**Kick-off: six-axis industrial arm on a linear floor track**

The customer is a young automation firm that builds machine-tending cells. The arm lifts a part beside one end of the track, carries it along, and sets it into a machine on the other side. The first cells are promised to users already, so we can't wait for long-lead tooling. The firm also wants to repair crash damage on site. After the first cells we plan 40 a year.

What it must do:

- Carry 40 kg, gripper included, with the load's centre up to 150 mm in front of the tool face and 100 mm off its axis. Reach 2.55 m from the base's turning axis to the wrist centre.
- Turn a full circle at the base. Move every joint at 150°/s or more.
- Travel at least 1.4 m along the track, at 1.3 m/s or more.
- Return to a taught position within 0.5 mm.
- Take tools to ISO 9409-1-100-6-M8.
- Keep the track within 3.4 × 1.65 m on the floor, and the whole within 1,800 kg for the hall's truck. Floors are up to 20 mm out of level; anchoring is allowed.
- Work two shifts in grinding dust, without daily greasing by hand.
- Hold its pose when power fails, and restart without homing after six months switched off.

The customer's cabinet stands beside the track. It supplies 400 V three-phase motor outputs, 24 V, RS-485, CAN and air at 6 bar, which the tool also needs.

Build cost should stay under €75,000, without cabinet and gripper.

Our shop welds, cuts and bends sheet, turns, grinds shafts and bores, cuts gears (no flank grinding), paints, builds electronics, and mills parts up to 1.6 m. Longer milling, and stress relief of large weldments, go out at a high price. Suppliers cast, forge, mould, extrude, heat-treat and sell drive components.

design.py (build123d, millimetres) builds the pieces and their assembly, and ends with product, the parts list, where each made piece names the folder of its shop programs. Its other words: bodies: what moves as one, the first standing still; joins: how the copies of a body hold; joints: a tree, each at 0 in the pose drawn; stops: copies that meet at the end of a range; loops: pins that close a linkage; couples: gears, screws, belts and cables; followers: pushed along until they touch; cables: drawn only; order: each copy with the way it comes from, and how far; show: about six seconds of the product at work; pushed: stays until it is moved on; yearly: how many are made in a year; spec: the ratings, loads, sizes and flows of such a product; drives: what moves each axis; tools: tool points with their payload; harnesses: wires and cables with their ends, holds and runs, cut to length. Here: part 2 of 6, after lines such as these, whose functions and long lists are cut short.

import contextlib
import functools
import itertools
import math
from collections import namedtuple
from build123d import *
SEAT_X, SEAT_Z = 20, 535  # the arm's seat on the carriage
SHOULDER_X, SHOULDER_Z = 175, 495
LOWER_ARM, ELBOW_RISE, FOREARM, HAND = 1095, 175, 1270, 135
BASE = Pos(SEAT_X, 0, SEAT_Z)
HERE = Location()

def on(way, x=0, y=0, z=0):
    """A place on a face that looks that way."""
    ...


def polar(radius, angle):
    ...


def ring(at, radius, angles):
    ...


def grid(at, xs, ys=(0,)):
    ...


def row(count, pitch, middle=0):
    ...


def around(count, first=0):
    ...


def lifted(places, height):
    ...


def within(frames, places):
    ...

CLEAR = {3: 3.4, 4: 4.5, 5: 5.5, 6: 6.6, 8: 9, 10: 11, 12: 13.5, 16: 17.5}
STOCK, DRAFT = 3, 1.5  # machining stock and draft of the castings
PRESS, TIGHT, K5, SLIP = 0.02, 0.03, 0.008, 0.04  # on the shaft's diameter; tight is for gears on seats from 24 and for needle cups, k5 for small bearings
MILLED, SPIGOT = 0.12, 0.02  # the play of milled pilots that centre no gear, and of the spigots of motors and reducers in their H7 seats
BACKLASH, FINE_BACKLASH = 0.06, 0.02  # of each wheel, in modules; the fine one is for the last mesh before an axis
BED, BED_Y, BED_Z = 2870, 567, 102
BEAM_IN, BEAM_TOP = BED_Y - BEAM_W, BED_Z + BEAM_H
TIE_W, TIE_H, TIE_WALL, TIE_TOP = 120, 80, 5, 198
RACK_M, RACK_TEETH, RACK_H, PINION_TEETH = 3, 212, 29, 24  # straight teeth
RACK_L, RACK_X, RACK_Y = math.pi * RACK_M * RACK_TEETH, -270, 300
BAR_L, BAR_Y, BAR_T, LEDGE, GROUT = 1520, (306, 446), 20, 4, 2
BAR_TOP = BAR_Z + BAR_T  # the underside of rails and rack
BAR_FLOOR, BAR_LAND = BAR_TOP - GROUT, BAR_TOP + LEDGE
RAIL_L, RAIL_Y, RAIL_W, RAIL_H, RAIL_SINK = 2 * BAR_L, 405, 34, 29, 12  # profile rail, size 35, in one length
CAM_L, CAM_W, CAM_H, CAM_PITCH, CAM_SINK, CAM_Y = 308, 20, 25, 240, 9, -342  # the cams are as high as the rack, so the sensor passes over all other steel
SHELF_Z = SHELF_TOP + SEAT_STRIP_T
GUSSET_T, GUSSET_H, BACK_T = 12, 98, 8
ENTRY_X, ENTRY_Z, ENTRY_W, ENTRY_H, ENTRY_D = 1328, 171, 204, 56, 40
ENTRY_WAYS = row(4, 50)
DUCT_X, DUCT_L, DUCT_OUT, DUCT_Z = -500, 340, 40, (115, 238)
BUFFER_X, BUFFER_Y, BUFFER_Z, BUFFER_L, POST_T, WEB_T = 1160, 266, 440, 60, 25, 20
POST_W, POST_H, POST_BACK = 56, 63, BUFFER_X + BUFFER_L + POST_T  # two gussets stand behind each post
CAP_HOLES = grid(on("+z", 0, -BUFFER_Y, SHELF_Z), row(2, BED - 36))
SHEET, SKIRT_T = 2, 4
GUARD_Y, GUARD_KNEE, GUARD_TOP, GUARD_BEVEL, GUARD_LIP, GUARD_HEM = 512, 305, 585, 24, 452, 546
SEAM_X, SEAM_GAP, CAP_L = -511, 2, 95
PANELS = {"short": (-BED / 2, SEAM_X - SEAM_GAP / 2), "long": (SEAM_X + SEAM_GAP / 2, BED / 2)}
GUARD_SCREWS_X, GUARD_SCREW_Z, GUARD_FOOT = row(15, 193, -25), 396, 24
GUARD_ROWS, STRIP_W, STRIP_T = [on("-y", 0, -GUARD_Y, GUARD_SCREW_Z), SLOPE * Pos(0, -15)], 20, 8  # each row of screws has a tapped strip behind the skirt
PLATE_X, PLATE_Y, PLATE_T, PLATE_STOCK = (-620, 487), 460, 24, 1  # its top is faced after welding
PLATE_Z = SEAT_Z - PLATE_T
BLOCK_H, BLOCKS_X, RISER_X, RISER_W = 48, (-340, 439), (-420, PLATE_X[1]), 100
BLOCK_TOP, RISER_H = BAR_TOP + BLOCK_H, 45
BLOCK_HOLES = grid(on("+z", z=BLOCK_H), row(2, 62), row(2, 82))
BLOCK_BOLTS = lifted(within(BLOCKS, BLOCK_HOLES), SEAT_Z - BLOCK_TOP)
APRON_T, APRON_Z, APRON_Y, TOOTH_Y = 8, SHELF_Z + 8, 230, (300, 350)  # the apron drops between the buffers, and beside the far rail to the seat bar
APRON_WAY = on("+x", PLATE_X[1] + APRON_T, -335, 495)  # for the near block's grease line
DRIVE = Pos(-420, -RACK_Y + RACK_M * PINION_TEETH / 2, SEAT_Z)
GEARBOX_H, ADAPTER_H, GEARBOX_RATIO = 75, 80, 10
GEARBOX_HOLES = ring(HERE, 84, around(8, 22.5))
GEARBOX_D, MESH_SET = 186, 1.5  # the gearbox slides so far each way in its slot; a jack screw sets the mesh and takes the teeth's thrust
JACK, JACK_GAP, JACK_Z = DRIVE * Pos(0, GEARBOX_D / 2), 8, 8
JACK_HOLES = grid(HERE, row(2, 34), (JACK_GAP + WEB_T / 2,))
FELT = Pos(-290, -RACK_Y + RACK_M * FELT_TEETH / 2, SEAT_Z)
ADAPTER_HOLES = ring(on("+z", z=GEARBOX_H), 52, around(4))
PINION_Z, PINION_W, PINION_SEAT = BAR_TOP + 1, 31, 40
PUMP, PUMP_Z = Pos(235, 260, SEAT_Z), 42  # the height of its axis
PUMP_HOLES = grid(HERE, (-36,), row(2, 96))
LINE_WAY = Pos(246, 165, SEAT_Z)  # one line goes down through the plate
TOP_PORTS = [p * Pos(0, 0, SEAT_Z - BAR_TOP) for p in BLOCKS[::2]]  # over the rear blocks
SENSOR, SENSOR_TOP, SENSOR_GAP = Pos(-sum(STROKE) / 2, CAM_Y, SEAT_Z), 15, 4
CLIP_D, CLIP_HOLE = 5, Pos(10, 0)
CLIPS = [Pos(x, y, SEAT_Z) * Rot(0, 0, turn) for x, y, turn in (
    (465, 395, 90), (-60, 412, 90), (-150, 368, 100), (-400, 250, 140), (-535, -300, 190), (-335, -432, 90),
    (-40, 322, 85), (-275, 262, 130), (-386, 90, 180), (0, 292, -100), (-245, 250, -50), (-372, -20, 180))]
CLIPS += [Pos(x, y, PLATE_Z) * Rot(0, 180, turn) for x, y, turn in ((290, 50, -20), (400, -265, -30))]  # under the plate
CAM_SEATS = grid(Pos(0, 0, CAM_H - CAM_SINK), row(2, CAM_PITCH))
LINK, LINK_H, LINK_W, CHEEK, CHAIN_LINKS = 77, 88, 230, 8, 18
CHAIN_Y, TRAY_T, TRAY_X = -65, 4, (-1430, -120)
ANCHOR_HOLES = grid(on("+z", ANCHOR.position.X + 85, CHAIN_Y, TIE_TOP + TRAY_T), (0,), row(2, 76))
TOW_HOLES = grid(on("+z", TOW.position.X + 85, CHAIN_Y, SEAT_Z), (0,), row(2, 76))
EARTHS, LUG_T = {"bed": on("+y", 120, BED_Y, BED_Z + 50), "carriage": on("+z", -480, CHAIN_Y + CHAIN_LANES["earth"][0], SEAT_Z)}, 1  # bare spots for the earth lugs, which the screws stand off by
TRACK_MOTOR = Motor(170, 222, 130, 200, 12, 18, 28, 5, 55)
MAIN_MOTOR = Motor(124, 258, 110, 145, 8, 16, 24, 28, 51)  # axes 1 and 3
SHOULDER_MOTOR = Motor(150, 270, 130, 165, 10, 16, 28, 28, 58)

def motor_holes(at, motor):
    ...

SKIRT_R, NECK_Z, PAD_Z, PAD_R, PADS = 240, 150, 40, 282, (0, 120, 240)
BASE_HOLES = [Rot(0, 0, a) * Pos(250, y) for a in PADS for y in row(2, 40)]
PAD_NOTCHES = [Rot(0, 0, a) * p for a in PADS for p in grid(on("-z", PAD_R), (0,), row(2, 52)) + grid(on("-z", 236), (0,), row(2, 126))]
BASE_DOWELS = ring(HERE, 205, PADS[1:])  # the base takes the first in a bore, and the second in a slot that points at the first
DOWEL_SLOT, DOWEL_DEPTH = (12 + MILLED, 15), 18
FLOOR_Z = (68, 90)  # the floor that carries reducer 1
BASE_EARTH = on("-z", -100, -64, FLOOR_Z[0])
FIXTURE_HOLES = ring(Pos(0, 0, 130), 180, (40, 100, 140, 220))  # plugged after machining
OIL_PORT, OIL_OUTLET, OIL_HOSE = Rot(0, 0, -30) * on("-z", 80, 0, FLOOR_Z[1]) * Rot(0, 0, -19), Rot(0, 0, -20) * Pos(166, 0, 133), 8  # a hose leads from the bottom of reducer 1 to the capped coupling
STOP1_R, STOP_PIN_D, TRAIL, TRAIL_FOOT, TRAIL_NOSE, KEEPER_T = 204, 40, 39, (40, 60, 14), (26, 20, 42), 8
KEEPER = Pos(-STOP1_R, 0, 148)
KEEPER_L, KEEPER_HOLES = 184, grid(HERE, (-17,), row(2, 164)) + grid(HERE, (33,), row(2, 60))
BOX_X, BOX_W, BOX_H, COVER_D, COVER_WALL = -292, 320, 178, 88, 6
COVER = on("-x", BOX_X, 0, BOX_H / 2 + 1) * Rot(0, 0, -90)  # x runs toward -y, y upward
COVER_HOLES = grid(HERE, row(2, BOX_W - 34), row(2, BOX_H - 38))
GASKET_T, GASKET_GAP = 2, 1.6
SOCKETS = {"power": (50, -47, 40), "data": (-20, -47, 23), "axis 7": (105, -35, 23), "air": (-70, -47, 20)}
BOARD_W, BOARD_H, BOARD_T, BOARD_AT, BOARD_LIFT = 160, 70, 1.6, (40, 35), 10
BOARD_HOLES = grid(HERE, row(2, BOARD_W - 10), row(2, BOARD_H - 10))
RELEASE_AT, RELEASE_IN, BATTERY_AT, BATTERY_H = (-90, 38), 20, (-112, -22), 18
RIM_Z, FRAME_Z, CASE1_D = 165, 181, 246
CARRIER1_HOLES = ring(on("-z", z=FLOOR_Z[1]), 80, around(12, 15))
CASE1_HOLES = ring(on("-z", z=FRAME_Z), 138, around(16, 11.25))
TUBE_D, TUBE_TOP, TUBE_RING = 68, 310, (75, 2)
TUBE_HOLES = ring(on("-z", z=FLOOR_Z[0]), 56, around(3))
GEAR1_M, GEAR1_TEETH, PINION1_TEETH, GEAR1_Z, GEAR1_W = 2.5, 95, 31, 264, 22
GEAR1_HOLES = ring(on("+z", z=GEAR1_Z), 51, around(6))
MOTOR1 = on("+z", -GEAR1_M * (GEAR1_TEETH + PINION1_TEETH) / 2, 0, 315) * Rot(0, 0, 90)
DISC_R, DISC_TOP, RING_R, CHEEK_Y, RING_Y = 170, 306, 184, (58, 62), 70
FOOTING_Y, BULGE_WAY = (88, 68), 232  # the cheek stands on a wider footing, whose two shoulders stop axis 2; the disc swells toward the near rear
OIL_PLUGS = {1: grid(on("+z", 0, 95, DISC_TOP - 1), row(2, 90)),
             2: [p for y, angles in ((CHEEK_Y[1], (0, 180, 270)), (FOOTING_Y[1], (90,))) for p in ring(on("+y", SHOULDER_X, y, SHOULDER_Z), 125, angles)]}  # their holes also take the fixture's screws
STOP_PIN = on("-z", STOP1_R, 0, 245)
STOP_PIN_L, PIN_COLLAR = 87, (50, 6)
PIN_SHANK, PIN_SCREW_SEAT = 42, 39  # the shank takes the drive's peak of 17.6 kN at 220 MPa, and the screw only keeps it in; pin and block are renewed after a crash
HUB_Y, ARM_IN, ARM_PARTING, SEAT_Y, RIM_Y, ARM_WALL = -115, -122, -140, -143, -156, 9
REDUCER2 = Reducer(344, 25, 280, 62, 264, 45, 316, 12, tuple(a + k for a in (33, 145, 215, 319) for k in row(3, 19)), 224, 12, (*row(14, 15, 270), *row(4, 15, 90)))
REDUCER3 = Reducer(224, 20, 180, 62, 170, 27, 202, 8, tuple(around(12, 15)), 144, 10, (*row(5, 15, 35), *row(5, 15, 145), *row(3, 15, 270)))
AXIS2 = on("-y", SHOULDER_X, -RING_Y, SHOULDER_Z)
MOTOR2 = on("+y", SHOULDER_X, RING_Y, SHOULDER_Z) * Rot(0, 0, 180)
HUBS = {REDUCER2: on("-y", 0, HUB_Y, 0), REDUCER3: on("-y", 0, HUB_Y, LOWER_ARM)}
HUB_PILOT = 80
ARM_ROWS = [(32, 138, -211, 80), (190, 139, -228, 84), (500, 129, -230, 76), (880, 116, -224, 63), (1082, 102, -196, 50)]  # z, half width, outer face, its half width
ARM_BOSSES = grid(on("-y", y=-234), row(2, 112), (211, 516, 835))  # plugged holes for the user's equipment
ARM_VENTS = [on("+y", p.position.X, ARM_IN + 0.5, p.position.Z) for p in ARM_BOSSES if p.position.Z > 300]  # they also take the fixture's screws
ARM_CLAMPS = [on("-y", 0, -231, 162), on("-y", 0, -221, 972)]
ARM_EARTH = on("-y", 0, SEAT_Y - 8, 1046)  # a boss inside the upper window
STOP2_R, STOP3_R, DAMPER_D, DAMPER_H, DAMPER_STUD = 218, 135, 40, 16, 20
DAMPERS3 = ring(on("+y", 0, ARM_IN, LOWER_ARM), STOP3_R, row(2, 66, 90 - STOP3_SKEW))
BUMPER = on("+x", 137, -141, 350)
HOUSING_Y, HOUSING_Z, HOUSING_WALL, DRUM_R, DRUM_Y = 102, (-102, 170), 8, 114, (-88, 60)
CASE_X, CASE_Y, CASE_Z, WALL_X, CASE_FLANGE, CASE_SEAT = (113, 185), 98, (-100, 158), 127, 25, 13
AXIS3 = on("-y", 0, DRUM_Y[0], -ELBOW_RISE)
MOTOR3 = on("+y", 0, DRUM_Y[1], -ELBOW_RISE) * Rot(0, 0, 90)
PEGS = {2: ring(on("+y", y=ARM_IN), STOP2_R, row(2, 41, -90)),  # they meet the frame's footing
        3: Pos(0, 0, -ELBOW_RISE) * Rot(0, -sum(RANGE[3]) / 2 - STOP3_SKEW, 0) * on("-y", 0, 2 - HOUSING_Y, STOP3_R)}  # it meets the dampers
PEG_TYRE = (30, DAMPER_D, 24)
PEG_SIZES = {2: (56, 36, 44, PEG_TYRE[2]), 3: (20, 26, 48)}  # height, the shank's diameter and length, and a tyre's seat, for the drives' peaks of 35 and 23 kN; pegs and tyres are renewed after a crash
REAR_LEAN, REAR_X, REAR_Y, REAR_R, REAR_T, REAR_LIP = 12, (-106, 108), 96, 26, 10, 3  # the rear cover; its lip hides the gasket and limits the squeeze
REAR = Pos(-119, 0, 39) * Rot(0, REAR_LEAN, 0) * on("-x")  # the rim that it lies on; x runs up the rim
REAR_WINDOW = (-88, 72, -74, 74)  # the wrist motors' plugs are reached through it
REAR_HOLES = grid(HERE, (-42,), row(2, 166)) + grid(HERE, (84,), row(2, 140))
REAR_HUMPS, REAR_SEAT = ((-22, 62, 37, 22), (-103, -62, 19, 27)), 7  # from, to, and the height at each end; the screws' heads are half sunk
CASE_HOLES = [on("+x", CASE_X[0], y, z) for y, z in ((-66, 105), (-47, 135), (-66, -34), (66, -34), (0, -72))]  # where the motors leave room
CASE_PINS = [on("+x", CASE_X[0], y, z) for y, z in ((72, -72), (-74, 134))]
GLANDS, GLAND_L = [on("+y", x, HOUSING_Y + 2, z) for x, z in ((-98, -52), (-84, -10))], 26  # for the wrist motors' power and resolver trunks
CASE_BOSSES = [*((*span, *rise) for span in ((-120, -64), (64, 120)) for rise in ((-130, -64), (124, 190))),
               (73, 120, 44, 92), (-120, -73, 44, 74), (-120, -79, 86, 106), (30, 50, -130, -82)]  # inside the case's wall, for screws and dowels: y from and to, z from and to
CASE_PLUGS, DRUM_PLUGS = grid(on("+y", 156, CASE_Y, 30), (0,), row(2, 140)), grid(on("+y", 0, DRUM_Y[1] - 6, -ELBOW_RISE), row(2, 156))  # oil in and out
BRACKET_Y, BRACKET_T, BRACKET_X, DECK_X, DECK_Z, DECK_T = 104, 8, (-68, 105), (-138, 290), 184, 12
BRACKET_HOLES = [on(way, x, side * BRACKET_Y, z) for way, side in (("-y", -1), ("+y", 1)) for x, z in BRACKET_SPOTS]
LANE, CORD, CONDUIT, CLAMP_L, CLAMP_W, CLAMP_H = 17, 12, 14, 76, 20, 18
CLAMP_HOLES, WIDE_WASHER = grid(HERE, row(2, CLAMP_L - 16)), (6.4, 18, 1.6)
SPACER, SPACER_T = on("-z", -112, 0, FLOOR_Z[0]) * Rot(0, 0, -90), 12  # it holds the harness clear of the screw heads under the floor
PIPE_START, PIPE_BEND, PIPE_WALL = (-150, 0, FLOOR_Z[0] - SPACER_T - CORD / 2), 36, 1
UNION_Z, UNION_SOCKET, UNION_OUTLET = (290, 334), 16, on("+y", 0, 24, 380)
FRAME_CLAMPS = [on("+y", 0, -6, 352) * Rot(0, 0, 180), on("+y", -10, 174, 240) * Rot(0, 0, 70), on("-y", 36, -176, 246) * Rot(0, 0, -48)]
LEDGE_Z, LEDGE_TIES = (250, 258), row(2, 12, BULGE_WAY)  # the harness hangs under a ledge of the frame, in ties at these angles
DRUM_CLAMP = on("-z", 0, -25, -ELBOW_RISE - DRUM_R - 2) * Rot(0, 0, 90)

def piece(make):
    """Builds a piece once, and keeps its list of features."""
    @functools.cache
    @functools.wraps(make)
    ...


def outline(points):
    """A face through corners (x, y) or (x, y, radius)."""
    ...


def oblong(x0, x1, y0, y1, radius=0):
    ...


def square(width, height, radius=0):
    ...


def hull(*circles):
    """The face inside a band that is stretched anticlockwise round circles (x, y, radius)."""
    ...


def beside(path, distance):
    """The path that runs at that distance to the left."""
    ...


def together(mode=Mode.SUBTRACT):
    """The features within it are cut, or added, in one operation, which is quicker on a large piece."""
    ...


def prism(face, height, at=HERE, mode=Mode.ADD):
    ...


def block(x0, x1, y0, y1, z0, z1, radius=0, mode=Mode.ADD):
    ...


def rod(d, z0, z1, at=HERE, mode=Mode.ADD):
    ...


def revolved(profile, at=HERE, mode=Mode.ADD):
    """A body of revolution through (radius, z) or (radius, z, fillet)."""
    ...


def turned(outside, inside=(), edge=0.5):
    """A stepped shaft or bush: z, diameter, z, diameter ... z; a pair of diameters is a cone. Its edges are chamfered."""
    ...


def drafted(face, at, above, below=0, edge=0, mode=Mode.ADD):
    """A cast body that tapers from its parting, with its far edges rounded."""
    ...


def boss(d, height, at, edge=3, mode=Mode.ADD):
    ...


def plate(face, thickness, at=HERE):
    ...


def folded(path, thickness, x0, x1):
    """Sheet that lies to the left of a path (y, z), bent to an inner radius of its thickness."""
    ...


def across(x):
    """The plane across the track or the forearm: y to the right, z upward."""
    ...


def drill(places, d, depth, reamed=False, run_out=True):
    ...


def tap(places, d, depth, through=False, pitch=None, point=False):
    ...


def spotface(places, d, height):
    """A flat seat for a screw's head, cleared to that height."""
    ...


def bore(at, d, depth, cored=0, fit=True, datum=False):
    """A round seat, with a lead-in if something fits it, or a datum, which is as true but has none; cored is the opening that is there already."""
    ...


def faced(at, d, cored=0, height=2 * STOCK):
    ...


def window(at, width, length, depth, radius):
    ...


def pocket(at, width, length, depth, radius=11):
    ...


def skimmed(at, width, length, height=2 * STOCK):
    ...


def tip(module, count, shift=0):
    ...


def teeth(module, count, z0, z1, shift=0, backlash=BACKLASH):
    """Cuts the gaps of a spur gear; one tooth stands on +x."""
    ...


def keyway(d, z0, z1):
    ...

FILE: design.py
@piece
def make_buffer_post():
    with BuildPart() as post:
        plate(outline([(-POST_W / 2, 0), (POST_W / 2, 0), (POST_W / 2, POST_H, 4), (-POST_W / 2, POST_H, 4)]), POST_T, Pos(0, 0, -POST_T / 2))
        tap(Pos(0, BUFFER_Z - SHELF_Z, POST_T / 2), 10, POST_T, through=True)
    return post.part


@piece
def make_post_gusset():
    with BuildPart() as gusset:
        plate(outline([(0, 0), (130, 0), (130, 12, 4), (12, POST_H - 6, 4), (0, POST_H - 6)]), GUSSET_T, Pos(0, 0, -GUSSET_T / 2))
    return gusset.part


@piece
def make_duct_cover():
    with BuildPart() as duct:
        folded([(-BED_Y, DUCT_Z[1]), (-BED_Y - DUCT_OUT, DUCT_Z[1]), (-BED_Y - DUCT_OUT, DUCT_Z[0]), (-BED_Y, DUCT_Z[0])], SKIRT_T, -DUCT_L / 2, DUCT_L / 2)
    return duct.part


@piece
def make_duct_end():
    out, low, high = -BED_Y - DUCT_OUT + 1, DUCT_Z[0] + 1, DUCT_Z[1] - 1
    with BuildPart() as end:
        plate(outline([(-BED_Y, high), (out, high, 7), (out, low, 7), (-BED_Y, low)]), SKIRT_T, Pos(0, 0, -SKIRT_T / 2))
    return end.part


@piece
def make_entry_plate(upper):
    """One half of the split cable entry; the upper one has tongues that close the ways not in use."""
    side = 1 if upper else -1
    with BuildPart() as half:
        plate(oblong(-ENTRY_W / 2, ENTRY_W / 2, side * 0.4, side * ENTRY_H, 2), SHEET)
        if upper:
            rod(ENTRY_D - 1.6, 0, SHEET, grid(HERE, ENTRY_WAYS[:-1]))
        else:
            rod(ENTRY_D, 0, SHEET, grid(HERE, ENTRY_WAYS), Mode.SUBTRACT)
        drill(grid(Pos(0, 0, SHEET), row(2, 120), (side * 46,)), CLEAR[6], SHEET)
    return half.part


@piece
def make_chain_tray():
    y0, y1 = row(2, LINK_W + 30, CHAIN_Y)
    with BuildPart() as tray:
        folded([(y0, TIE_TOP + 50), (y0, TIE_TOP), (y1, TIE_TOP), (y1, TIE_TOP + 50)], TRAY_T, *TRAY_X)
        drill(ANCHOR_HOLES, CLEAR[6], TRAY_T)
    return tray.part


@piece
def make_switch_cam():
    with BuildPart() as cam:
        prism(square(CAM_L, CAM_W), CAM_H)
        spotface(CAM_SEATS, 15, CAM_SINK)
        drill(CAM_SEATS, CLEAR[8], CAM_H - CAM_SINK)
    return cam.part


# ================================================================ guards
def slope_point(length):
    return -GUARD_Y - polar(length, 45)[0], GUARD_KNEE - polar(length, 45)[1]


GUARD_SIDE = [(GUARD_BEVEL - GUARD_Y, GUARD_TOP), (-GUARD_Y, GUARD_TOP - GUARD_BEVEL), (-GUARD_Y, GUARD_KNEE)]
CAP_SIDE = [*GUARD_SIDE, (-BED_Y, GUARD_KNEE - BED_Y + GUARD_Y), (-BED_Y, BED_Z + 3)]
CAP_LINE = [(-y, z) for y, z in CAP_SIDE[::-1]] + CAP_SIDE


def screws_along(panel):
    return [x for x in GUARD_SCREWS_X if PANELS[panel][0] < x < PANELS[panel][1]]


def guard_holes(panel):
    return [grid(line, screws_along(panel)) for line in GUARD_ROWS]


@piece
def make_guard(panel):
    with BuildPart() as guard:
        folded([(-GUARD_LIP, GUARD_HEM), (-GUARD_LIP, GUARD_TOP), *GUARD_SIDE, slope_point(GUARD_FOOT)], SHEET, *PANELS[panel])
        drill(sum(guard_holes(panel), []), CLEAR[8], SHEET)
    return guard.part


@piece
def make_skirt(panel):
    line = beside([(-GUARD_Y, BAR_TOP), (-GUARD_Y, GUARD_KNEE), slope_point(10)], SHEET)
    drop = line[1][1] - BEAM_TOP - polar(SKIRT_T, 45)[1]
    with BuildPart() as skirt:
        folded([(-BAR_Y[1], BAR_TOP), *line[:2], (line[1][0] - drop, line[1][1] - drop)], SKIRT_T, *PANELS[panel])
        drill(lifted(sum(guard_holes(panel), []), -SHEET), CLEAR[8], SKIRT_T)
    return skirt.part


@piece
def make_tapped_strip(panel):
    xs = screws_along(panel)
    with BuildPart() as strip:
        block(xs[0] - STRIP_W, xs[-1] + STRIP_W, -STRIP_W / 2, STRIP_W / 2, -STRIP_T, 0)
        tap(grid(HERE, xs), 8, STRIP_T, through=True)
    return strip.part


@piece
def make_guard_rib():
    wall = SHEET - GUARD_Y
    with BuildPart() as rib:
        plate(outline([(wall, BAR_TOP + 40), (wall + 22, BAR_TOP + 55, 3), (wall + 22, GUARD_HEM + 8, 3), (wall, GUARD_HEM + 8)]), SKIRT_T)
    return rib.part


@piece
def make_end_band():
    with BuildPart() as band:
        folded(CAP_LINE, SHEET, BED / 2 + SEAM_GAP, BED / 2 + CAP_L - SHEET)
    return band.part


@piece
def make_end_plate():
    with BuildPart() as end:
        plate(outline([CAP_LINE[0], *((*p, 2 * SHEET) for p in CAP_LINE[1:-1]), CAP_LINE[-1]]), SHEET)
    return end.part


@piece
def make_cap_bracket():
    reach = BED / 2 - CAP_HOLES[1].position.X + CAP_L - SHEET
    with BuildPart() as bracket:
        folded([(-16, 0), (reach, 0), (reach, 70)], SKIRT_T, -18, 18)
        drill(Pos(0, 0, SKIRT_T), CLEAR[8], SKIRT_T)
    return bracket.part


# ================================================================ carriage
@piece
def make_carriage_plate():
    with BuildPart() as carriage:
        plate(oblong(*PLATE_X, -PLATE_Y, PLATE_Y), PLATE_T, Pos(0, 0, PLATE_Z))
        with together():
            drill(BLOCK_BOLTS, CLEAR[10], PLATE_T)
            spotface(lifted(BLOCK_BOLTS, -11), 18, 11)
            tap(within(BASE, BASE_HOLES), 16, PLATE_T, through=True)
            drill(within(BASE, BASE_DOWELS), 12, PLATE_T, reamed=True)
            pocket(DRIVE, 110 + MILLED, 110 + MILLED + 2 * MESH_SET, PLATE_T, (110 + MILLED) / 2)
            tap(within(DRIVE, GEARBOX_HOLES), 8, 18)
            tap(within(JACK, JACK_HOLES), 10, PLATE_T, through=True)
            tap(FELT, 12, PLATE_T, through=True)
            tap(TOW_HOLES + [EARTHS["carriage"]], 6, 14)
            tap(TOP_PORTS + within(PUMP, PUMP_HOLES), 6, PLATE_T, through=True)
            drill(LINE_WAY, 20, PLATE_T)
            tap(within(CLIPS, [CLIP_HOLE]), 4, 10)
            tap(SENSOR, 18, PLATE_T, through=True)
    return carriage.part


@piece
def make_riser_bar():
    with BuildPart() as bar:
        block(*RISER_X, -RISER_W / 2, RISER_W / 2, PLATE_Z - RISER_H, PLATE_Z)
        for x in BLOCKS_X:
            skimmed(on("-z", x, 0, BLOCK_TOP), 120, RISER_W + 30, BLOCK_TOP - PLATE_Z + RISER_H)  # seat of a guide block
        drill(lifted(within([Pos(x, 0, BAR_TOP) for x in BLOCKS_X], BLOCK_HOLES), PLATE_Z - BLOCK_TOP), CLEAR[10], PLATE_Z - BLOCK_TOP)
        drill(Pos(BLOCKS_X[0], 0, PLATE_Z), 5, PLATE_Z - BLOCK_TOP)  # grease way
    return bar.part


@piece
def make_apron():
    """The carriage's front; it passes over rails, rack and buffers."""
    tooth = [(TOOTH_Y[0], BLOCK_TOP, 3), (TOOTH_Y[0], BAR_LAND + 4, 3), (TOOTH_Y[1], BAR_LAND + 4, 3), (TOOTH_Y[1], BLOCK_TOP, 3)]
    with BuildPart() as apron:
        plate(outline([(-PLATE_Y, SEAT_Z), (-PLATE_Y, BLOCK_TOP, 3), (-APRON_Y, BLOCK_TOP, 3), (-APRON_Y, APRON_Z, 3), (APRON_Y, APRON_Z, 3), (APRON_Y, BLOCK_TOP, 3),
                       *tooth, (PLATE_Y, BLOCK_TOP, 3), (PLATE_Y, SEAT_Z)]), APRON_T, across(PLATE_X[1]))
        drill(APRON_WAY, 16, APRON_T)
    return apron.part


@piece
def make_apron_rib():
    with BuildPart() as rib:
        plate(outline([(0, PLATE_Z), (-150, PLATE_Z), (-100, BAR_LAND + 4, 6), (0, BAR_LAND + 4)]), APRON_T, Pos(PLATE_X[1], TOOTH_Y[0] + APRON_T) * SIDEWAYS)
    return rib.part


@piece
def make_stop_web():
    """A cross web under the carriage, with a lug for each buffer."""
    half = [(RAIL_Y - RISER_W / 2, PLATE_Z), (RAIL_Y - RISER_W / 2, BLOCK_TOP), (RACK_Y - 8, BLOCK_TOP, 10), (RACK_Y - 8, BUFFER_Z - 30, 5), (BUFFER_Y - 30, BUFFER_Z - 30, 10), (BUFFER_Y - 70, BLOCK_TOP - 15, 20)]
    with BuildPart() as web:
        plate(outline(half + [(-p[0], *p[1:]) for p in half[::-1]]), WEB_T)
    return web.part


@piece
def make_jack_block():
    with BuildPart() as jack:
        block(-28, 28, JACK_GAP, JACK_GAP + WEB_T, 0, 20)
        drill(lifted(JACK_HOLES, 20), CLEAR[10], 20)
        tap(on("+y", 0, JACK_GAP + WEB_T, JACK_Z), 8, WEB_T, through=True)
    return jack.part


@piece
def make_motor_adapter():
    top = on("+z", z=GEARBOX_H + ADAPTER_H)
    with BuildPart() as adapter:
        plate(square(TRACK_MOTOR.square, TRACK_MOTOR.square, 16), ADAPTER_H, Pos(0, 0, GEARBOX_H))
        bore(top, TRACK_MOTOR.pilot, 55)
        bore(top * Pos(0, 0, -55), 80, ADAPTER_H - 55)
        drill(lifted(ADAPTER_HOLES, ADAPTER_H - 55), CLEAR[10], ADAPTER_H - 55)
        tap(motor_holes(top, TRACK_MOTOR), TRACK_MOTOR.screw, 26)
    return adapter.part


@piece
def make_spur_gear(module, count, width, shaft, hub=0, length=0, shift=0, backlash=BACKLASH):
    """A keyed spur gear, with a hub above its teeth if it has one."""
    with BuildPart() as gear:
        turned((0, tip(module, count, shift), width) + ((hub, length) if hub else ()), (0, shaft, length or width))
        with together():
            teeth(module, count, 0, width, shift, backlash)
            keyway(shaft, 0, length or width)
    return gear.part


def make_track_pinion():
    return make_spur_gear(RACK_M, PINION_TEETH, PINION_W, PINION_SEAT, backlash=FINE_BACKLASH)


# ================================================================ base and axis 1
SIDEWAYS = on("-y")  # a sketch in x and z


def foot_lugs(mode=Mode.ADD):
    drafted(oblong(186, PAD_R, -62, 62, 14), [Rot(0, 0, a) * Pos(0, 0, -STOCK) for a in PADS], 136, mode=mode)


@functools.cache
def base_blank():
    with BuildPart() as lugs:
        foot_lugs()
        for angle, crest in zip(PADS, (252, 208, 208)):
            prism(outline([(PAD_R + 5, PAD_Z - 2), (PAD_R + 5, 140), (crest, 140)]), 140, Rot(0, 0, angle) * on("-y", y=70), Mode.SUBTRACT)
    with BuildPart() as box:
        drafted(oblong(BOX_X - 5.5, -150, -BOX_W / 2 - 3, BOX_W / 2 + 3, 16), Pos(0, 0, -STOCK), BOX_H + STOCK, edge=9)
        revolved([(0, 112), (226, 112), (232, 168, 12), (252, 182), (0, 182)], mode=Mode.SUBTRACT)  # room for the stop pin
    with BuildPart() as blank:
        revolved([(0, -STOCK), (SKIRT_R + 1, -STOCK), (SKIRT_R - 2, 104, 26), (208, 122, 30), (140, 133, 6), (139, NECK_Z), (0, NECK_Z)])
        add([lugs.part, box.part])
        with together(Mode.ADD):
            drafted(oblong(128, 210, -11, 11, 7), [Rot(0, 0, a) * Pos(0, 0, 108) for a in around(18, 10)], 33, edge=4)
            drafted(oblong(-34, 45, -KEEPER_L / 2 - 3, KEEPER_L / 2 + 3, 10), KEEPER * Pos(0, 0, -38), 38 + STOCK, edge=3)  # seat of the trailing block
            boss(28, 14, OIL_OUTLET * Pos(0, 0, -12))
        drafted(oblong(216, 320, -46, 46, 14), [Rot(0, 0, a) * on("-z", z=NECK_Z) for a in PADS], NECK_Z - PAD_Z - 2, edge=4, mode=Mode.SUBTRACT)
    return blank.part


@functools.cache
def base_core():
    with BuildPart() as core:
        revolved([(0, -40), (225, -40), (228, -STOCK), (226, 96, 18), (204, 110, 20), (139, 120, 6), (137, FLOOR_Z[0] - STOCK, 8), (39, FLOOR_Z[0] - STOCK),
                  (39, FLOOR_Z[1] + STOCK), (126, FLOOR_Z[1] + STOCK, 3), (127, NECK_Z), (125, NECK_Z + 30), (0, NECK_Z + 30)])
        foot_lugs(Mode.SUBTRACT)
        prism(oblong(-128, 128, 14, 100, 12), 130, across(BOX_X - 12))
        prism(oblong(-127, 127, 40, BOX_H - 14, 12), 60, across(BOX_X - 12))
        drafted(oblong(BOX_X - 60, BOX_X + 2, -140, 140, 12), Pos(0, 0, -STOCK), BOX_H - 4)
        prism(oblong(-150, 150, -10, BOX_H, 0) - oblong(-127, 127, 14, BOX_H - 14, 12), 8, across(BOX_X - 2), Mode.SUBTRACT)
    return core.part


@piece
def make_base():
    with BuildPart() as base:
        add(base_blank())
        add(base_core(), mode=Mode.SUBTRACT)
        tap(FIXTURE_HOLES, 10, 18, through=True, pitch=1)
        faced(on("-z"), 700, cored=360)
        faced(on("-z", z=FLOOR_Z[0]), 280, cored=78)
        faced(on("+z", z=FLOOR_Z[1]), 230, cored=78)
        with together():
            bore(on("+z", z=FLOOR_Z[1]), 84, FLOOR_Z[1] - FLOOR_Z[0], cored=78)
            drill(lifted(CARRIER1_HOLES, FLOOR_Z[1] - FLOOR_Z[0]), CLEAR[12], FLOOR_Z[1] - FLOOR_Z[0])
            tap(TUBE_HOLES + within(SPACER, CLAMP_HOLES) + [BASE_EARTH], 6, 14)
            bore(PAD_NOTCHES, 24, 6, fit=False)
            spotface(lifted(BASE_HOLES, PAD_Z), 34, 6)
            drill(lifted(BASE_HOLES, PAD_Z), CLEAR[16], PAD_Z)
            bore(BASE_DOWELS[0] * on("-z"), 12, DOWEL_DEPTH)
            pocket(on("-z", *BASE_DOWELS[1].position), *DOWEL_SLOT, DOWEL_DEPTH, DOWEL_SLOT[0] / 2)
            skimmed(COVER * Pos(0, 0, -GASKET_GAP), BOX_W + 30, BOX_H + 30, 8)
            tap(within(COVER, lifted(COVER_HOLES, -GASKET_GAP)), 6, 14)
            skimmed(KEEPER * Pos(10, 0), 80, KEEPER_L + 14, 32)
            pocket(KEEPER, TRAIL_FOOT[0] + 0.4, TRAIL_FOOT[1] + 2 * TRAIL, TRAIL_FOOT[2] + 0.3, 8.5)
            tap(within(KEEPER, KEEPER_HOLES), 8, 19)
            drill(lifted([OIL_PORT], FLOOR_Z[1] - FLOOR_Z[0]), 14, FLOOR_Z[1] - FLOOR_Z[0])
            spotface(OIL_OUTLET, 24, 4)
            tap(OIL_OUTLET, 10, 19, through=True, pitch=1)
    return base.part


@piece
def make_trailing_block():
    with BuildPart() as stop:
        prism(square(*TRAIL_FOOT[:2], 9), TRAIL_FOOT[2])
        prism(square(*TRAIL_NOSE[:2], 3), TRAIL_NOSE[2])
    return stop.part


@piece
def make_stop_keeper():
    with BuildPart() as keeper:
        plate(oblong(-27, 43, -KEEPER_L / 2, KEEPER_L / 2, 10), KEEPER_T)
        window(Pos(0, 0, KEEPER_T), TRAIL_NOSE[0] + 2, TRAIL_NOSE[1] + 2 * TRAIL + 4, KEEPER_T, 3)
        drill(lifted(KEEPER_HOLES, KEEPER_T), CLEAR[8], KEEPER_T)
    return keeper.part


@piece
def make_cover_gasket():
    with BuildPart() as gasket:
        plate(square(BOX_W - 1, BOX_H - 5, 14), GASKET_T)
        window(Pos(0, 0, GASKET_T), BOX_W - 54, BOX_H - 24, GASKET_T, 14)
        drill(lifted(COVER_HOLES, GASKET_T), CLEAR[6], GASKET_T)
    return gasket.part


@functools.cache
def connector_cover_core():
    with BuildPart() as room:
        drafted(square(BOX_W - 2 * COVER_WALL, BOX_H - 4 - 2 * COVER_WALL, 10), Pos(0, 0, -STOCK), COVER_D - COVER_WALL + STOCK, 30, 4)
        inside = on("-z", z=COVER_D - COVER_WALL + 1)
        for corner in grid(inside, row(2, BOX_W - 20), row(2, BOX_H - 24)):
            drafted(square(40, 40, 12), corner, COVER_D - COVER_WALL + 1 + STOCK, mode=Mode.SUBTRACT)
        boss(9, BOARD_LIFT + 1, [Pos(*BOARD_AT) * p * inside for p in BOARD_HOLES], 0.5, Mode.SUBTRACT)
    return room.part


@functools.cache
def connector_cover_blank():
    with BuildPart() as blank:
        drafted(square(BOX_W, BOX_H - 4, 14), Pos(0, 0, -STOCK), COVER_D + STOCK, edge=6)
    return blank.part


@piece
def make_connector_cover():
    top = Pos(0, 0, COVER_D)
    with BuildPart() as cover:
        add(connector_cover_blank())
        add(connector_cover_core(), mode=Mode.SUBTRACT)
        skimmed(on("-z"), BOX_W + 24, BOX_H + 24)
        drill(lifted(COVER_HOLES, COVER_D - 18), CLEAR[6], COVER_D - 18)
        spotface(lifted(COVER_HOLES, COVER_D - 18), 11, 18)
        for x, y, d in SOCKETS.values():
            drill(top * Pos(x, y), d, COVER_WALL)
        drill(top * Pos(*RELEASE_AT), 40, COVER_WALL)
        tap(PANEL_HOLES + grid(top * Pos(*BATTERY_AT), (0,), row(2, 56)), 4, COVER_WALL, through=True)
        tap([Pos(*BOARD_AT) * p * on("-z", z=COVER_D - COVER_WALL - BOARD_LIFT) for p in BOARD_HOLES], 3, 8)
    return cover.part


def socket_holes(d):
    return ring(HERE, d / 2 + 8, (45, 225))


PANEL_HOLES = [Pos(x, y, COVER_D) * p for x, y, d in (*SOCKETS.values(), (*RELEASE_AT, 60)) for p in socket_holes(d)]


@piece
def make_cable_tube():
    z = FLOOR_Z[0]
    with BuildPart() as tube:
        turned((z - 5, 128, z, 84 - SLIP, FLOOR_Z[1] - 6.1, TUBE_D, TUBE_TOP), (z - 5, (74, 60), z + 2, 60, TUBE_TOP), edge=1)
        drill(lifted(TUBE_HOLES, 5), CLEAR[6], 5)
    return tube.part


@piece
def make_centre_gear():
    with BuildPart() as gear:
        turned((GEAR1_Z, tip(GEAR1_M, GEAR1_TEETH), GEAR1_Z + GEAR1_W), (GEAR1_Z, 82, GEAR1_Z + 10, 205, GEAR1_Z + GEAR1_W))
        with together():
            teeth(GEAR1_M, GEAR1_TEETH, GEAR1_Z, GEAR1_Z + GEAR1_W)
            drill(lifted(GEAR1_HOLES, 10), CLEAR[8], 10)
    return gear.part


def make_axis_1_pinion():
    return make_spur_gear(GEAR1_M, PINION1_TEETH, GEAR1_W + 2, MAIN_MOTOR.shaft)


# ================================================================ turning frame
@functools.cache
def frame_blank():
    middle, motor_x = on("-y", SHOULDER_X, 0, SHOULDER_Z), MOTOR1.position.X
    with BuildPart() as cheek:
        drafted(hull((-26, 270, 32), (220, 283, 42), (SHOULDER_X, SHOULDER_Z, RING_R - 3), (10, 455, 70)), SIDEWAYS, *CHEEK_Y, 20)
    with BuildPart() as blank:
        revolved([(0, FRAME_Z - 7), (DISC_R, FRAME_Z - 2, 18), (DISC_R, DISC_TOP - 4, 38), (0, DISC_TOP + 2)])
        revolved([(0, 238), (143, 244, 14), (143, 297, 34), (0, 302)], Pos(*polar(40, BULGE_WAY)))
        fillet(blank.edges(Select.NEW), 20)
        drafted(outline([(-62, 262, 10), (120, 216, 20), (187, 244, 10), (187, 420, 10), (28, 420, 10), (-62, 374, 12)]), SIDEWAYS, *FOOTING_Y, 8)
        fillet(blank.edges(Select.NEW), 16)
        drafted(oblong(motor_x - 65, motor_x + 71, 245, MOTOR1.position.Z + 7, 12), SIDEWAYS, 63, 63, 10)  # pedestal of motor 1
        fillet(blank.edges(Select.NEW), 10)
        drafted(outline([(-210, 308), (-262, 272, 18), (-262, 212, 8), (-241, 212, 8), (-235, 256, 8), (-210, 260)]), SIDEWAYS, 15, 15, 5)  # harness guard
        fillet(blank.edges(Select.NEW), 6)
        add(cheek.part)
        fillet(blank.edges(Select.NEW), 6)
        revolved([(0, -30), (RING_R - 8, -30), (RING_R, 0), (RING_R - 2, RING_Y + STOCK, 4), (0, RING_Y + STOCK)], middle)
        drafted(oblong(180, 208, 250, 330, 6), SIDEWAYS, 63, edge=4)  # rib over the stop pin
        revolved([(0, RING_Y + STOCK), (RING_R + 2, RING_Y + STOCK), (RING_R + 4, 100), (0, 100)], middle, Mode.SUBTRACT)  # room for the reducer's flange
        with together(Mode.ADD):
            drafted(square(164, 164, 16), MOTOR2 * Pos(0, 0, -20), 20 + STOCK, edge=2)
            drafted(oblong(-256, -240, 215, 249, 5), SIDEWAYS, 8, 60)  # the guard's tie bar
            revolved([(0, LEDGE_Z[0] - 3), (93, LEDGE_Z[0], 3), (93, LEDGE_Z[1], 3), (0, LEDGE_Z[1] + 3)], Pos(*polar(105, BULGE_WAY)))  # tie ledge
            for clamp in FRAME_CLAMPS[1:]:
                drafted(square(CLAMP_L + 12, CLAMP_W + 12, 15), clamp * Pos(0, 0, -36), 36, edge=5)
    return blank.part

@functools.cache
def frame_cores():
    middle, motor_x = on("-y", SHOULDER_X, 0, SHOULDER_Z), MOTOR1.position.X
    with BuildPart() as gear_room:
        revolved([(0, 126), (120, 130), (120, 216), (156, 216, 10), (156, 292, 26), (37, 295), (37, 322), (0, 323)])
        rod(96, 270, 342, Pos(motor_x, 0))
        revolved([(0, 342), (48, 342), (0, 344)], Pos(motor_x, 0))
        drafted(oblong(motor_x - 53, -100, 253, 298, 12), SIDEWAYS, 51, 51, 8)
        boss(18, 25, within(motor_holes(MOTOR1, MAIN_MOTOR) + within(FRAME_CLAMPS[1:], CLAMP_HOLES), [on("-z")]), mode=Mode.SUBTRACT)  # they keep the screw holes out of the oil
    with BuildPart() as reducer_room:
        drafted(hull((120, 335, 18), (222, 318, 26), (SHOULDER_X, SHOULDER_Z, 165)), SIDEWAYS, 36, 48, 10)
        revolved([(0, -RING_Y - 40), (60, -RING_Y - 40), (62, -40), (138, 0), (137, RING_Y), (135, RING_Y + 40), (0, RING_Y + 40)], middle)
        boss(22, 27, within(motor_holes(MOTOR2, SHOULDER_MOTOR), [on("-z")]), mode=Mode.SUBTRACT)
        revolved([(0, 30), (30, 30), (28, 53, 4), (14, 56, 4), (12, 76, 3), (0, 76)], STOP_PIN * on("-z"), Mode.SUBTRACT)  # it keeps the stop pin's seat and screw out of the oil
    with BuildPart() as harness_room:
        drafted(hull((-29, 323, 15), (44, 323, 15), (-25, 478, 17)), SIDEWAYS, 44, CHEEK_Y[1] + 50, 8)
        drafted(hull((-31, 324, 12), (40, 324, 12), (-8, 370, 12), (-33, 358, 12)), SIDEWAYS, FOOTING_Y[0] - 15, edge=8)
        prism(square(130, CLAMP_W + 6, 5), -22, FRAME_CLAMPS[0], Mode.SUBTRACT)  # a bridge carries the clamp
    return gear_room.part, reducer_room.part, harness_room.part


@piece
def make_frame():
    with BuildPart() as frame:
        add(frame_blank())
        add(frame_cores(), mode=Mode.SUBTRACT)
        with together():
            tap(OIL_PLUGS[1], 10, 16, through=True, pitch=1)
            tap(OIL_PLUGS[2], 10, 21, through=True, pitch=1)
            faced(on("-z", z=FRAME_Z), 350, cored=240)
            bore(on("-z", z=FRAME_Z), CASE1_D, 36, cored=240)
            bore(on("-z", z=294), 85, 9, cored=74)  # seal of the cable tube
            tap(CASE1_HOLES, 10, 22)
            spotface(STOP_PIN, PIN_COLLAR[0] + 4, 12)
            bore(STOP_PIN, STOP_PIN_D, PIN_SHANK + 1)
            tap(lifted([STOP_PIN], -PIN_SHANK - 1), 10, 21)
            skimmed(MOTOR1, 150, 150, 8)
            bore(MOTOR1, MAIN_MOTOR.pilot, 6, cored=96)
            tap(motor_holes(MOTOR1, MAIN_MOTOR), MAIN_MOTOR.screw, 16)
            faced(AXIS2, 2 * RING_R, cored=274)
            bore(AXIS2, REDUCER2.body, 36, cored=274)
            tap(case_holes(AXIS2, REDUCER2), REDUCER2.screw, 22)
            skimmed(MOTOR2, 180, 180)
            bore(MOTOR2, SHOULDER_MOTOR.pilot, 24, cored=120)
            tap(motor_holes(MOTOR2, SHOULDER_MOTOR), SHOULDER_MOTOR.screw, 16.5)
            tap(within(FRAME_CLAMPS, CLAMP_HOLES), 6, 14)
            drill(ring(on("-z", z=LEDGE_Z[0] - 1), DISC_R + 20, [-turn for turn in LEDGE_TIES]), 6, LEDGE_Z[1] - LEDGE_Z[0] + 2)
    return frame.part


def case_holes(at, reducer):
    return ring(at, reducer.circle / 2, reducer.screws)


def hub_holes(at, reducer):
    return ring(at, reducer.hub_circle / 2, reducer.hub_angles)


@piece
def make_stop_pin():
    with BuildPart() as pin:
        turned((-PIN_SHANK, STOP_PIN_D - SLIP, 0, *PIN_COLLAR, STOP_PIN_D, STOP_PIN_L), (-PIN_SHANK, 0, PIN_SCREW_SEAT, 18, STOP_PIN_L), edge=1)
        drill(Pos(0, 0, PIN_SCREW_SEAT), CLEAR[10], PIN_SHANK + PIN_SCREW_SEAT)
    return pin.part


@piece
def make_stop_peg(height, shank, length, tyre=0):
    with BuildPart() as peg:
        turned((-length, shank - SLIP, 0, DAMPER_D, height - tyre, *((PEG_TYRE[0] - SLIP, height) if tyre else ())), edge=0.8)
    return peg.part


# ================================================================ lower arm
def arm_body(wall=0):
    """The box of the lower arm, or with a wall the room inside it."""
    sections = []
    for k, (z, half, face, flat) in enumerate(ARM_ROWS):
        end = (k == 0) - (k == len(ARM_ROWS) - 1)
        side = [(half - 1 - wall, ARM_IN - wall, 12 - wall), (half - wall, ARM_PARTING), (half - 2 - wall, -168 + wall / 2, 22 - wall), (flat - wall / 2, face + wall, 26 - wall)]
        lean = Pos(0, ARM_PARTING, z + end * wall) * Rot(-4 * end, 0, 0) * Pos(0, -ARM_PARTING)
        sections.append(lean * outline(side + [(-p[0], *p[1:]) for p in side[::-1]]))
    loft(sections)


@functools.cache
def lower_arm_blank():
    parting = on("-y", y=ARM_PARTING)
    with BuildPart() as blank:
        for z, r in ((0, 145), (LOWER_ARM, 107)):
            revolved([(0, -HUB_Y - STOCK), (r - 1, -HUB_Y - STOCK), (r, -ARM_PARTING), (r - 1, -RIM_Y, 4), (r - 12, -RIM_Y, 4), (r - 14, -SEAT_Y + 2, 3), (0, -SEAT_Y + 2)], on("-y", z=z))
        arm_body()
        drafted(hull((0, 0, 93), (60, 52, 28), (-60, 52, 28)), parting, 66, edge=16)
        drafted(hull((0, LOWER_ARM + 6, 40), (-26, LOWER_ARM - 32, 22), (26, LOWER_ARM - 32, 22)), parting, 52, edge=9)
        with together(Mode.ADD):
            boss(26, 26, lifted(ARM_BOSSES, -26))
            for clamp in ARM_CLAMPS:
                drafted(square(CLAMP_L + 10, CLAMP_W + 14, 12), clamp * Pos(0, 0, -16), 16, edge=3)
            drafted(oblong(120, 141, 310, 390, 5), parting, 20, 16)
            drafted(oblong(-120, -98, LOWER_ARM - 14, LOWER_ARM + 14, 9), parting, 12, 16)  # calibration lug
    return blank.part


@functools.cache
def lower_arm_core():
    with BuildPart() as core:
        arm_body(ARM_WALL)
        drafted(hull((0, 0, 82), (52, 52, 24), (-52, 52, 24)), on("-y", y=ARM_PARTING), 56, edge=10)
        with together():
            for z, d in ((0, 264), (LOWER_ARM, 186)):
                boss(d, 25, on("-y", 0, -120, z), mode=Mode.SUBTRACT)
            for d, height, places in ((22, 30, within(ARM_CLAMPS, CLAMP_HOLES)), (DAMPER_D - 4, 39, DAMPERS3), (56, 47, PEGS[2])):
                boss(d, height, within(places, [on("-z")]), mode=Mode.SUBTRACT)
            boss(20, 10, ARM_EARTH * Pos(0, 0, -8), mode=Mode.SUBTRACT)
            drafted(square(290, ARM_WALL), on("-y", 0, ARM_IN, PEGS[2][0].position.Z), 38, mode=Mode.SUBTRACT)  # a rib leads the pegs' load into the sides
            block(108, 140, -158, -124, 315, 385, mode=Mode.SUBTRACT)
        drafted(hull((-46, 104, 19), (0, 103, 29), (46, 104, 19), (0, 105, 29)), on("-y", y=-190), 75)  # windows over the hidden hub screws
        drafted(hull((-24, 1030, 18), (0, 1031, 24), (24, 1030, 18), (0, 1034, 24)), on("-y", y=-180), 70)
        revolved([(0, -50), (15, -50), (18, 0), (15, 115), (0, 115)], on("-y", 0, ARM_PARTING, 428))
    return core.part


@piece
def make_lower_arm():
    with BuildPart() as arm:
        add(lower_arm_blank())
        add(lower_arm_core(), mode=Mode.SUBTRACT)
        with together():
            drill(ARM_VENTS, 8.5, ARM_WALL + 2)
            tap(ARM_BOSSES, 10, 28, through=True)
            for (reducer, hub), d in zip(HUBS.items(), (300, 224)):
                faced(hub * on("-z"), d, height=STOCK + 1)
                bore(hub * on("-z"), HUB_PILOT, 7)
                seats = lifted(hub_holes(hub, reducer), HUB_Y - SEAT_Y)
                spotface(seats, 2 * reducer.hub_screw - 2, 4)
                drill(seats, CLEAR[reducer.hub_screw], HUB_Y - SEAT_Y)
            drill(on("-y", 0, -206, -62), 16, 14)
            drill(on("-y", 0, -192, LOWER_ARM + 24), 16, 30)
            spotface(ARM_EARTH, 20, 4)
            tap(within(ARM_CLAMPS, CLAMP_HOLES) + [ARM_EARTH], 6, 14)
            tap(lifted(DAMPERS3, 0.5), DAMPER_STUD, 25)
            drill(lifted(PEGS[2], 0.5), PEG_SIZES[2][1], PEG_SIZES[2][2] + 9)
            pocket(on("+y", BUMPER.position.X + 12, ARM_IN, BUMPER.position.Z), 24, 108, 41)  # faces the bumper's pad
            tap(grid(BUMPER, row(2, 40)), 6, 14)
    return arm.part


@piece
def make_harness_clamp(*sizes):
    side = [(-CLAMP_L / 2, CLAMP_H, 2), (-CLAMP_L / 2, 0)]
    ways = [p for x, d in zip(row(3, LANE), sizes) if d for p in ((x - d / 2, 0), (x - d / 2, d, d / 2), (x + d / 2, d, d / 2), (x + d / 2, 0))]
    with BuildPart() as clamp:
        plate(outline(side + ways + [(-p[0], *p[1:]) for p in side[::-1]]), CLAMP_W, on("-y", y=CLAMP_W / 2))
        drill(lifted(CLAMP_HOLES, CLAMP_H), CLEAR[6], CLAMP_H)
    return clamp.part


@piece
def make_air_pipe():
    with BuildPart() as pipe:
        with BuildLine() as path:
            FilletPolyline(PIPE_START, (0, 0, PIPE_START[2]), (0, 0, UNION_Z[0] + UNION_SOCKET), radius=PIPE_BEND)
        with BuildSketch(Plane(PIPE_START, z_dir=(1, 0, 0))):
            Circle(CORD / 2)
            Circle(CORD / 2 - PIPE_WALL, mode=Mode.SUBTRACT)
        sweep(path=path.line)
    return pipe.part


@piece
def make_clamp_spacer():
    with BuildPart() as spacer:
        plate(square(CLAMP_L, CLAMP_W, 2), SPACER_T)
        drill(lifted(CLAMP_HOLES, SPACER_T), CLEAR[6], SPACER_T)
    return spacer.part


# ================================================================ elbow housing
def case_section(inset=0, rise=0):
    """The gear case across axis 4."""
    y, low, high = CASE_Y - inset, CASE_Z[0] + inset, CASE_Z[1] - inset + rise
    return outline([(-y, low, 42 - inset), (y, low, 42 - inset), (y, high, 24 - inset), (-y, high, 24 - inset)])


def on_rear(along, out=0):
    spot = (REAR * Pos(along, 0, out)).position
    return spot.X, spot.Z


@functools.cache
def elbow_housing_blank():
    (low, high), front, drum = HOUSING_Z, CASE_X[0] + 2 * STOCK, on("-y", z=-ELBOW_RISE)
    with BuildPart() as ends:
        drafted(outline([(front, 200), on_rear(160, 5), (*on_rear(REAR_X[0] - 3, 5), 8), (-129, -80, 8), (-126, low - 2, 10), (front, low - 2)]), SIDEWAYS, HOUSING_Y, HOUSING_Y, 4)
    with BuildPart() as blank:
        drafted(outline([(160, high), (-98, high, 40), (-204, low), (160, low)]), SIDEWAYS, HOUSING_Y, HOUSING_Y, 24)
        add(ends.part, mode=Mode.INTERSECT)
        revolved([(0, STOCK - DRUM_Y[0]), (DRUM_R + 7, STOCK - DRUM_Y[0], 5), (DRUM_R + 26, HOUSING_Y + 4), (0, HOUSING_Y + 4)], drum, Mode.SUBTRACT)  # the side sinks to the reducer's flange
        revolved([(0, 6 - DRUM_Y[1]), (DRUM_R - 1.5, 6 - DRUM_Y[1], 14), (DRUM_R, 0), (DRUM_R - 2, STOCK - DRUM_Y[0]), (0, STOCK - DRUM_Y[0])], drum)
        drafted(square(136, 136, 14), MOTOR3 * Pos(0, 0, -12), 12 + STOCK, edge=2)
        drafted(outline([(70, -90), (96, -200), (110, -170, 20), (110, -90)]), SIDEWAYS, 7, 7, 3)  # web under the front
        boss(DAMPER_D + 6, 40 + STOCK, PEGS[3] * Pos(0, 0, -40), 2)
        boss(26, 7 + STOCK, lifted(BRACKET_HOLES + GLANDS, -7), 2)
        drafted(oblong(-16, 16, -ELBOW_RISE - DRUM_R - 6, -ELBOW_RISE - 100, 5), SIDEWAYS, 70, 20)
    return blank.part


@functools.cache
def elbow_housing_cores():
    low, high, half = HOUSING_Z[0] + HOUSING_WALL, HOUSING_Z[1] - HOUSING_WALL, HOUSING_Y - HOUSING_WALL
    flange, face, drum = CASE_X[0] - 12, CASE_X[0] + STOCK, on("-y", z=-ELBOW_RISE)
    with BuildPart() as motor_room:
        drafted(outline([(165, high), (-81, high, 24), (*on_rear(-92, -12), 20), (-115, low, 18), (flange, low, 16), (flange, -13, 4), (165, -13)]), SIDEWAYS, half, half, 12)
        drafted(oblong(*REAR_WINDOW[:2], -20, 45), REAR * on("-y"), REAR_WINDOW[3], REAR_WINDOW[3], 10)
        prism(oblong(-HOUSING_Y - 20, 6, 79, 190, 10), face - flange, across(flange), Mode.SUBTRACT)  # the front flange goes on beside the motors
        revolved([(0, 6 - DRUM_Y[1]), (DRUM_R - 10, 6 - DRUM_Y[1], 8), (DRUM_R - 10, 44, 10), (DRUM_R, 56, 10), (DRUM_R + 2, 80, 6), (DRUM_R + 14, 84), (DRUM_R + 32, 97), (0, 97)], drum, Mode.SUBTRACT)
        boss(DAMPER_D + 2, 55, PEGS[3] * on("-z"), mode=Mode.SUBTRACT)
        for d, height, places in ((24, 40, CASE_HOLES), (18, 18, CASE_PINS), (16, 22, within(REAR, REAR_HOLES))):
            boss(d, height, within(places, [on("-z")]), mode=Mode.SUBTRACT)
    with BuildPart() as reducer_room:
        revolved([(0, -DRUM_Y[1] - 35), (50, -DRUM_Y[1] - 35), (52, -36), (88, -36, 10), (88, 50), (85, 125), (0, 125)], drum)
    return motor_room.part, reducer_room.part


@piece
def make_elbow_housing():
    with BuildPart() as housing:
        add(elbow_housing_blank())
        add(elbow_housing_cores(), mode=Mode.SUBTRACT)
        with together():
            faced(AXIS3, REDUCER3.flange + 8, cored=170, height=14)
            bore(AXIS3, REDUCER3.body, REDUCER3.depth + 2, cored=170)
            tap(case_holes(AXIS3, REDUCER3), REDUCER3.screw, 22)
            spotface(PEGS[3], DAMPER_D + 10, STOCK + 1)
            bore(PEGS[3], PEG_SIZES[3][1], PEG_SIZES[3][2] + 1)
            skimmed(MOTOR3, 138, 138)
            bore(MOTOR3, MAIN_MOTOR.pilot, 25, cored=100)
            tap(motor_holes(MOTOR3, MAIN_MOTOR), MAIN_MOTOR.screw, 16)
            tap(DRUM_PLUGS, 10, 21, through=True, pitch=1)
            skimmed(on("+x", CASE_X[0], 0, sum(HOUSING_Z) / 2), 292, 224, 7)
            tap(CASE_HOLES, 12, 30)
            bore(CASE_PINS, 8, 11)
            skimmed(REAR * Pos(10, 0), 256, 224)
            tap(within(REAR, REAR_HOLES), 6, 14)
            spotface(BRACKET_HOLES + GLANDS, 32, STOCK + 1)
            tap(BRACKET_HOLES, 10, BRACKET_Y - HOUSING_Y + HOUSING_WALL, through=True)
            tap(GLANDS, 20, HOUSING_WALL + 2, through=True, pitch=1.5)
            pocket(on("-y", 0, -72, DRUM_CLAMP.position.Z - 12), 56, 24, 94)  # the clamp's seat is cut with the side of the cutter
            tap(within(DRUM_CLAMP, CLAMP_HOLES), 6, 14)
    return housing.part


def rear_hump(x0, x1, high0, high1, half, edge):
    with BuildPart(mode=Mode.PRIVATE) as hump:
        drafted(oblong(x0, x1, -half, half, edge + 4), Pos(0, 0, -STOCK), 50)
        split(bisect_by=Plane((x0, 0, high0), z_dir=(high0 - high1, 0, x1 - x0)), keep=Keep.BOTTOM)
        fillet(hump.faces().sort_by(Axis.Z)[-1].edges(), edge)
    add(hump.part)


@functools.cache
def rear_cover_blank():
    with BuildPart() as blank:
        drafted(outline([(REAR_X[0], -REAR_Y, 11), (REAR_X[1], -REAR_Y, REAR_R), (REAR_X[1], REAR_Y, REAR_R), (REAR_X[0], REAR_Y, 11)]), Pos(0, 0, -STOCK), REAR_T + STOCK, edge=2)
        for hump in REAR_HUMPS:
            rear_hump(*hump, REAR_Y - 3, 4)
    return blank.part


@functools.cache
def rear_cover_core():
    with BuildPart() as core:
        drafted(oblong(REAR_X[0] + 10, REAR_WINDOW[1], -82, 82, 10), on("-z", z=-STOCK), 25)
        for x0, x1, high0, high1 in REAR_HUMPS:
            rear_hump(x0 + 9, x1 - 7, high0 - 7, high1 - 7, 79, 3)
    return core.part


@piece
def make_rear_cover():
    under = on("-z", sum(REAR_X) / 2)
    with BuildPart() as cover:
        add(rear_cover_blank())
        add(rear_cover_core(), mode=Mode.SUBTRACT)
        skimmed(under, REAR_X[1] - REAR_X[0] + 16, 2 * REAR_Y + 16, STOCK + 1)
        pocket(under, REAR_X[1] - REAR_X[0] - 2 * REAR_LIP, 2 * (REAR_Y - REAR_LIP), GASKET_GAP, REAR_R - REAR_LIP)
        spotface(lifted(REAR_HOLES, REAR_SEAT), 11, REAR_T - REAR_SEAT)
        drill(lifted(REAR_HOLES, REAR_SEAT), CLEAR[6], REAR_SEAT)
    return cover.part


@piece
def make_rear_gasket():
    (x0, x1, _, half), inset = REAR_WINDOW, REAR_LIP + 0.5
    with BuildPart() as gasket:
        plate(oblong(REAR_X[0] + inset, REAR_X[1] - inset, inset - REAR_Y, REAR_Y - inset, REAR_R - inset), GASKET_T)
        window(Pos((x0 + x1) / 2, 0, GASKET_T), x1 - x0, 2 * half, GASKET_T, 10)
        drill(lifted(REAR_HOLES, GASKET_T), CLEAR[6], GASKET_T)
    return gasket.part


@functools.cache
def gear_case_blank():
    back, mouth = across(CASE_X[0] - STOCK), CASE_X[1] + STOCK
    with BuildPart() as room:
        drafted(case_section(HOUSING_WALL), across(mouth) * Rot(0, 180, 0), mouth - WALL_X, edge=4)
        for bounds in CASE_BOSSES:
            drafted(oblong(*bounds, 9), across(WALL_X - 2), mouth - WALL_X + 3, mode=Mode.SUBTRACT)
    with BuildPart() as blank:
        drafted(case_section(-4, 4), back, CASE_FLANGE + STOCK, edge=1.5)
        drafted(case_section(-2), back, mouth - CASE_X[0] + STOCK)
        add(room.part, mode=Mode.SUBTRACT)
    return blank.part
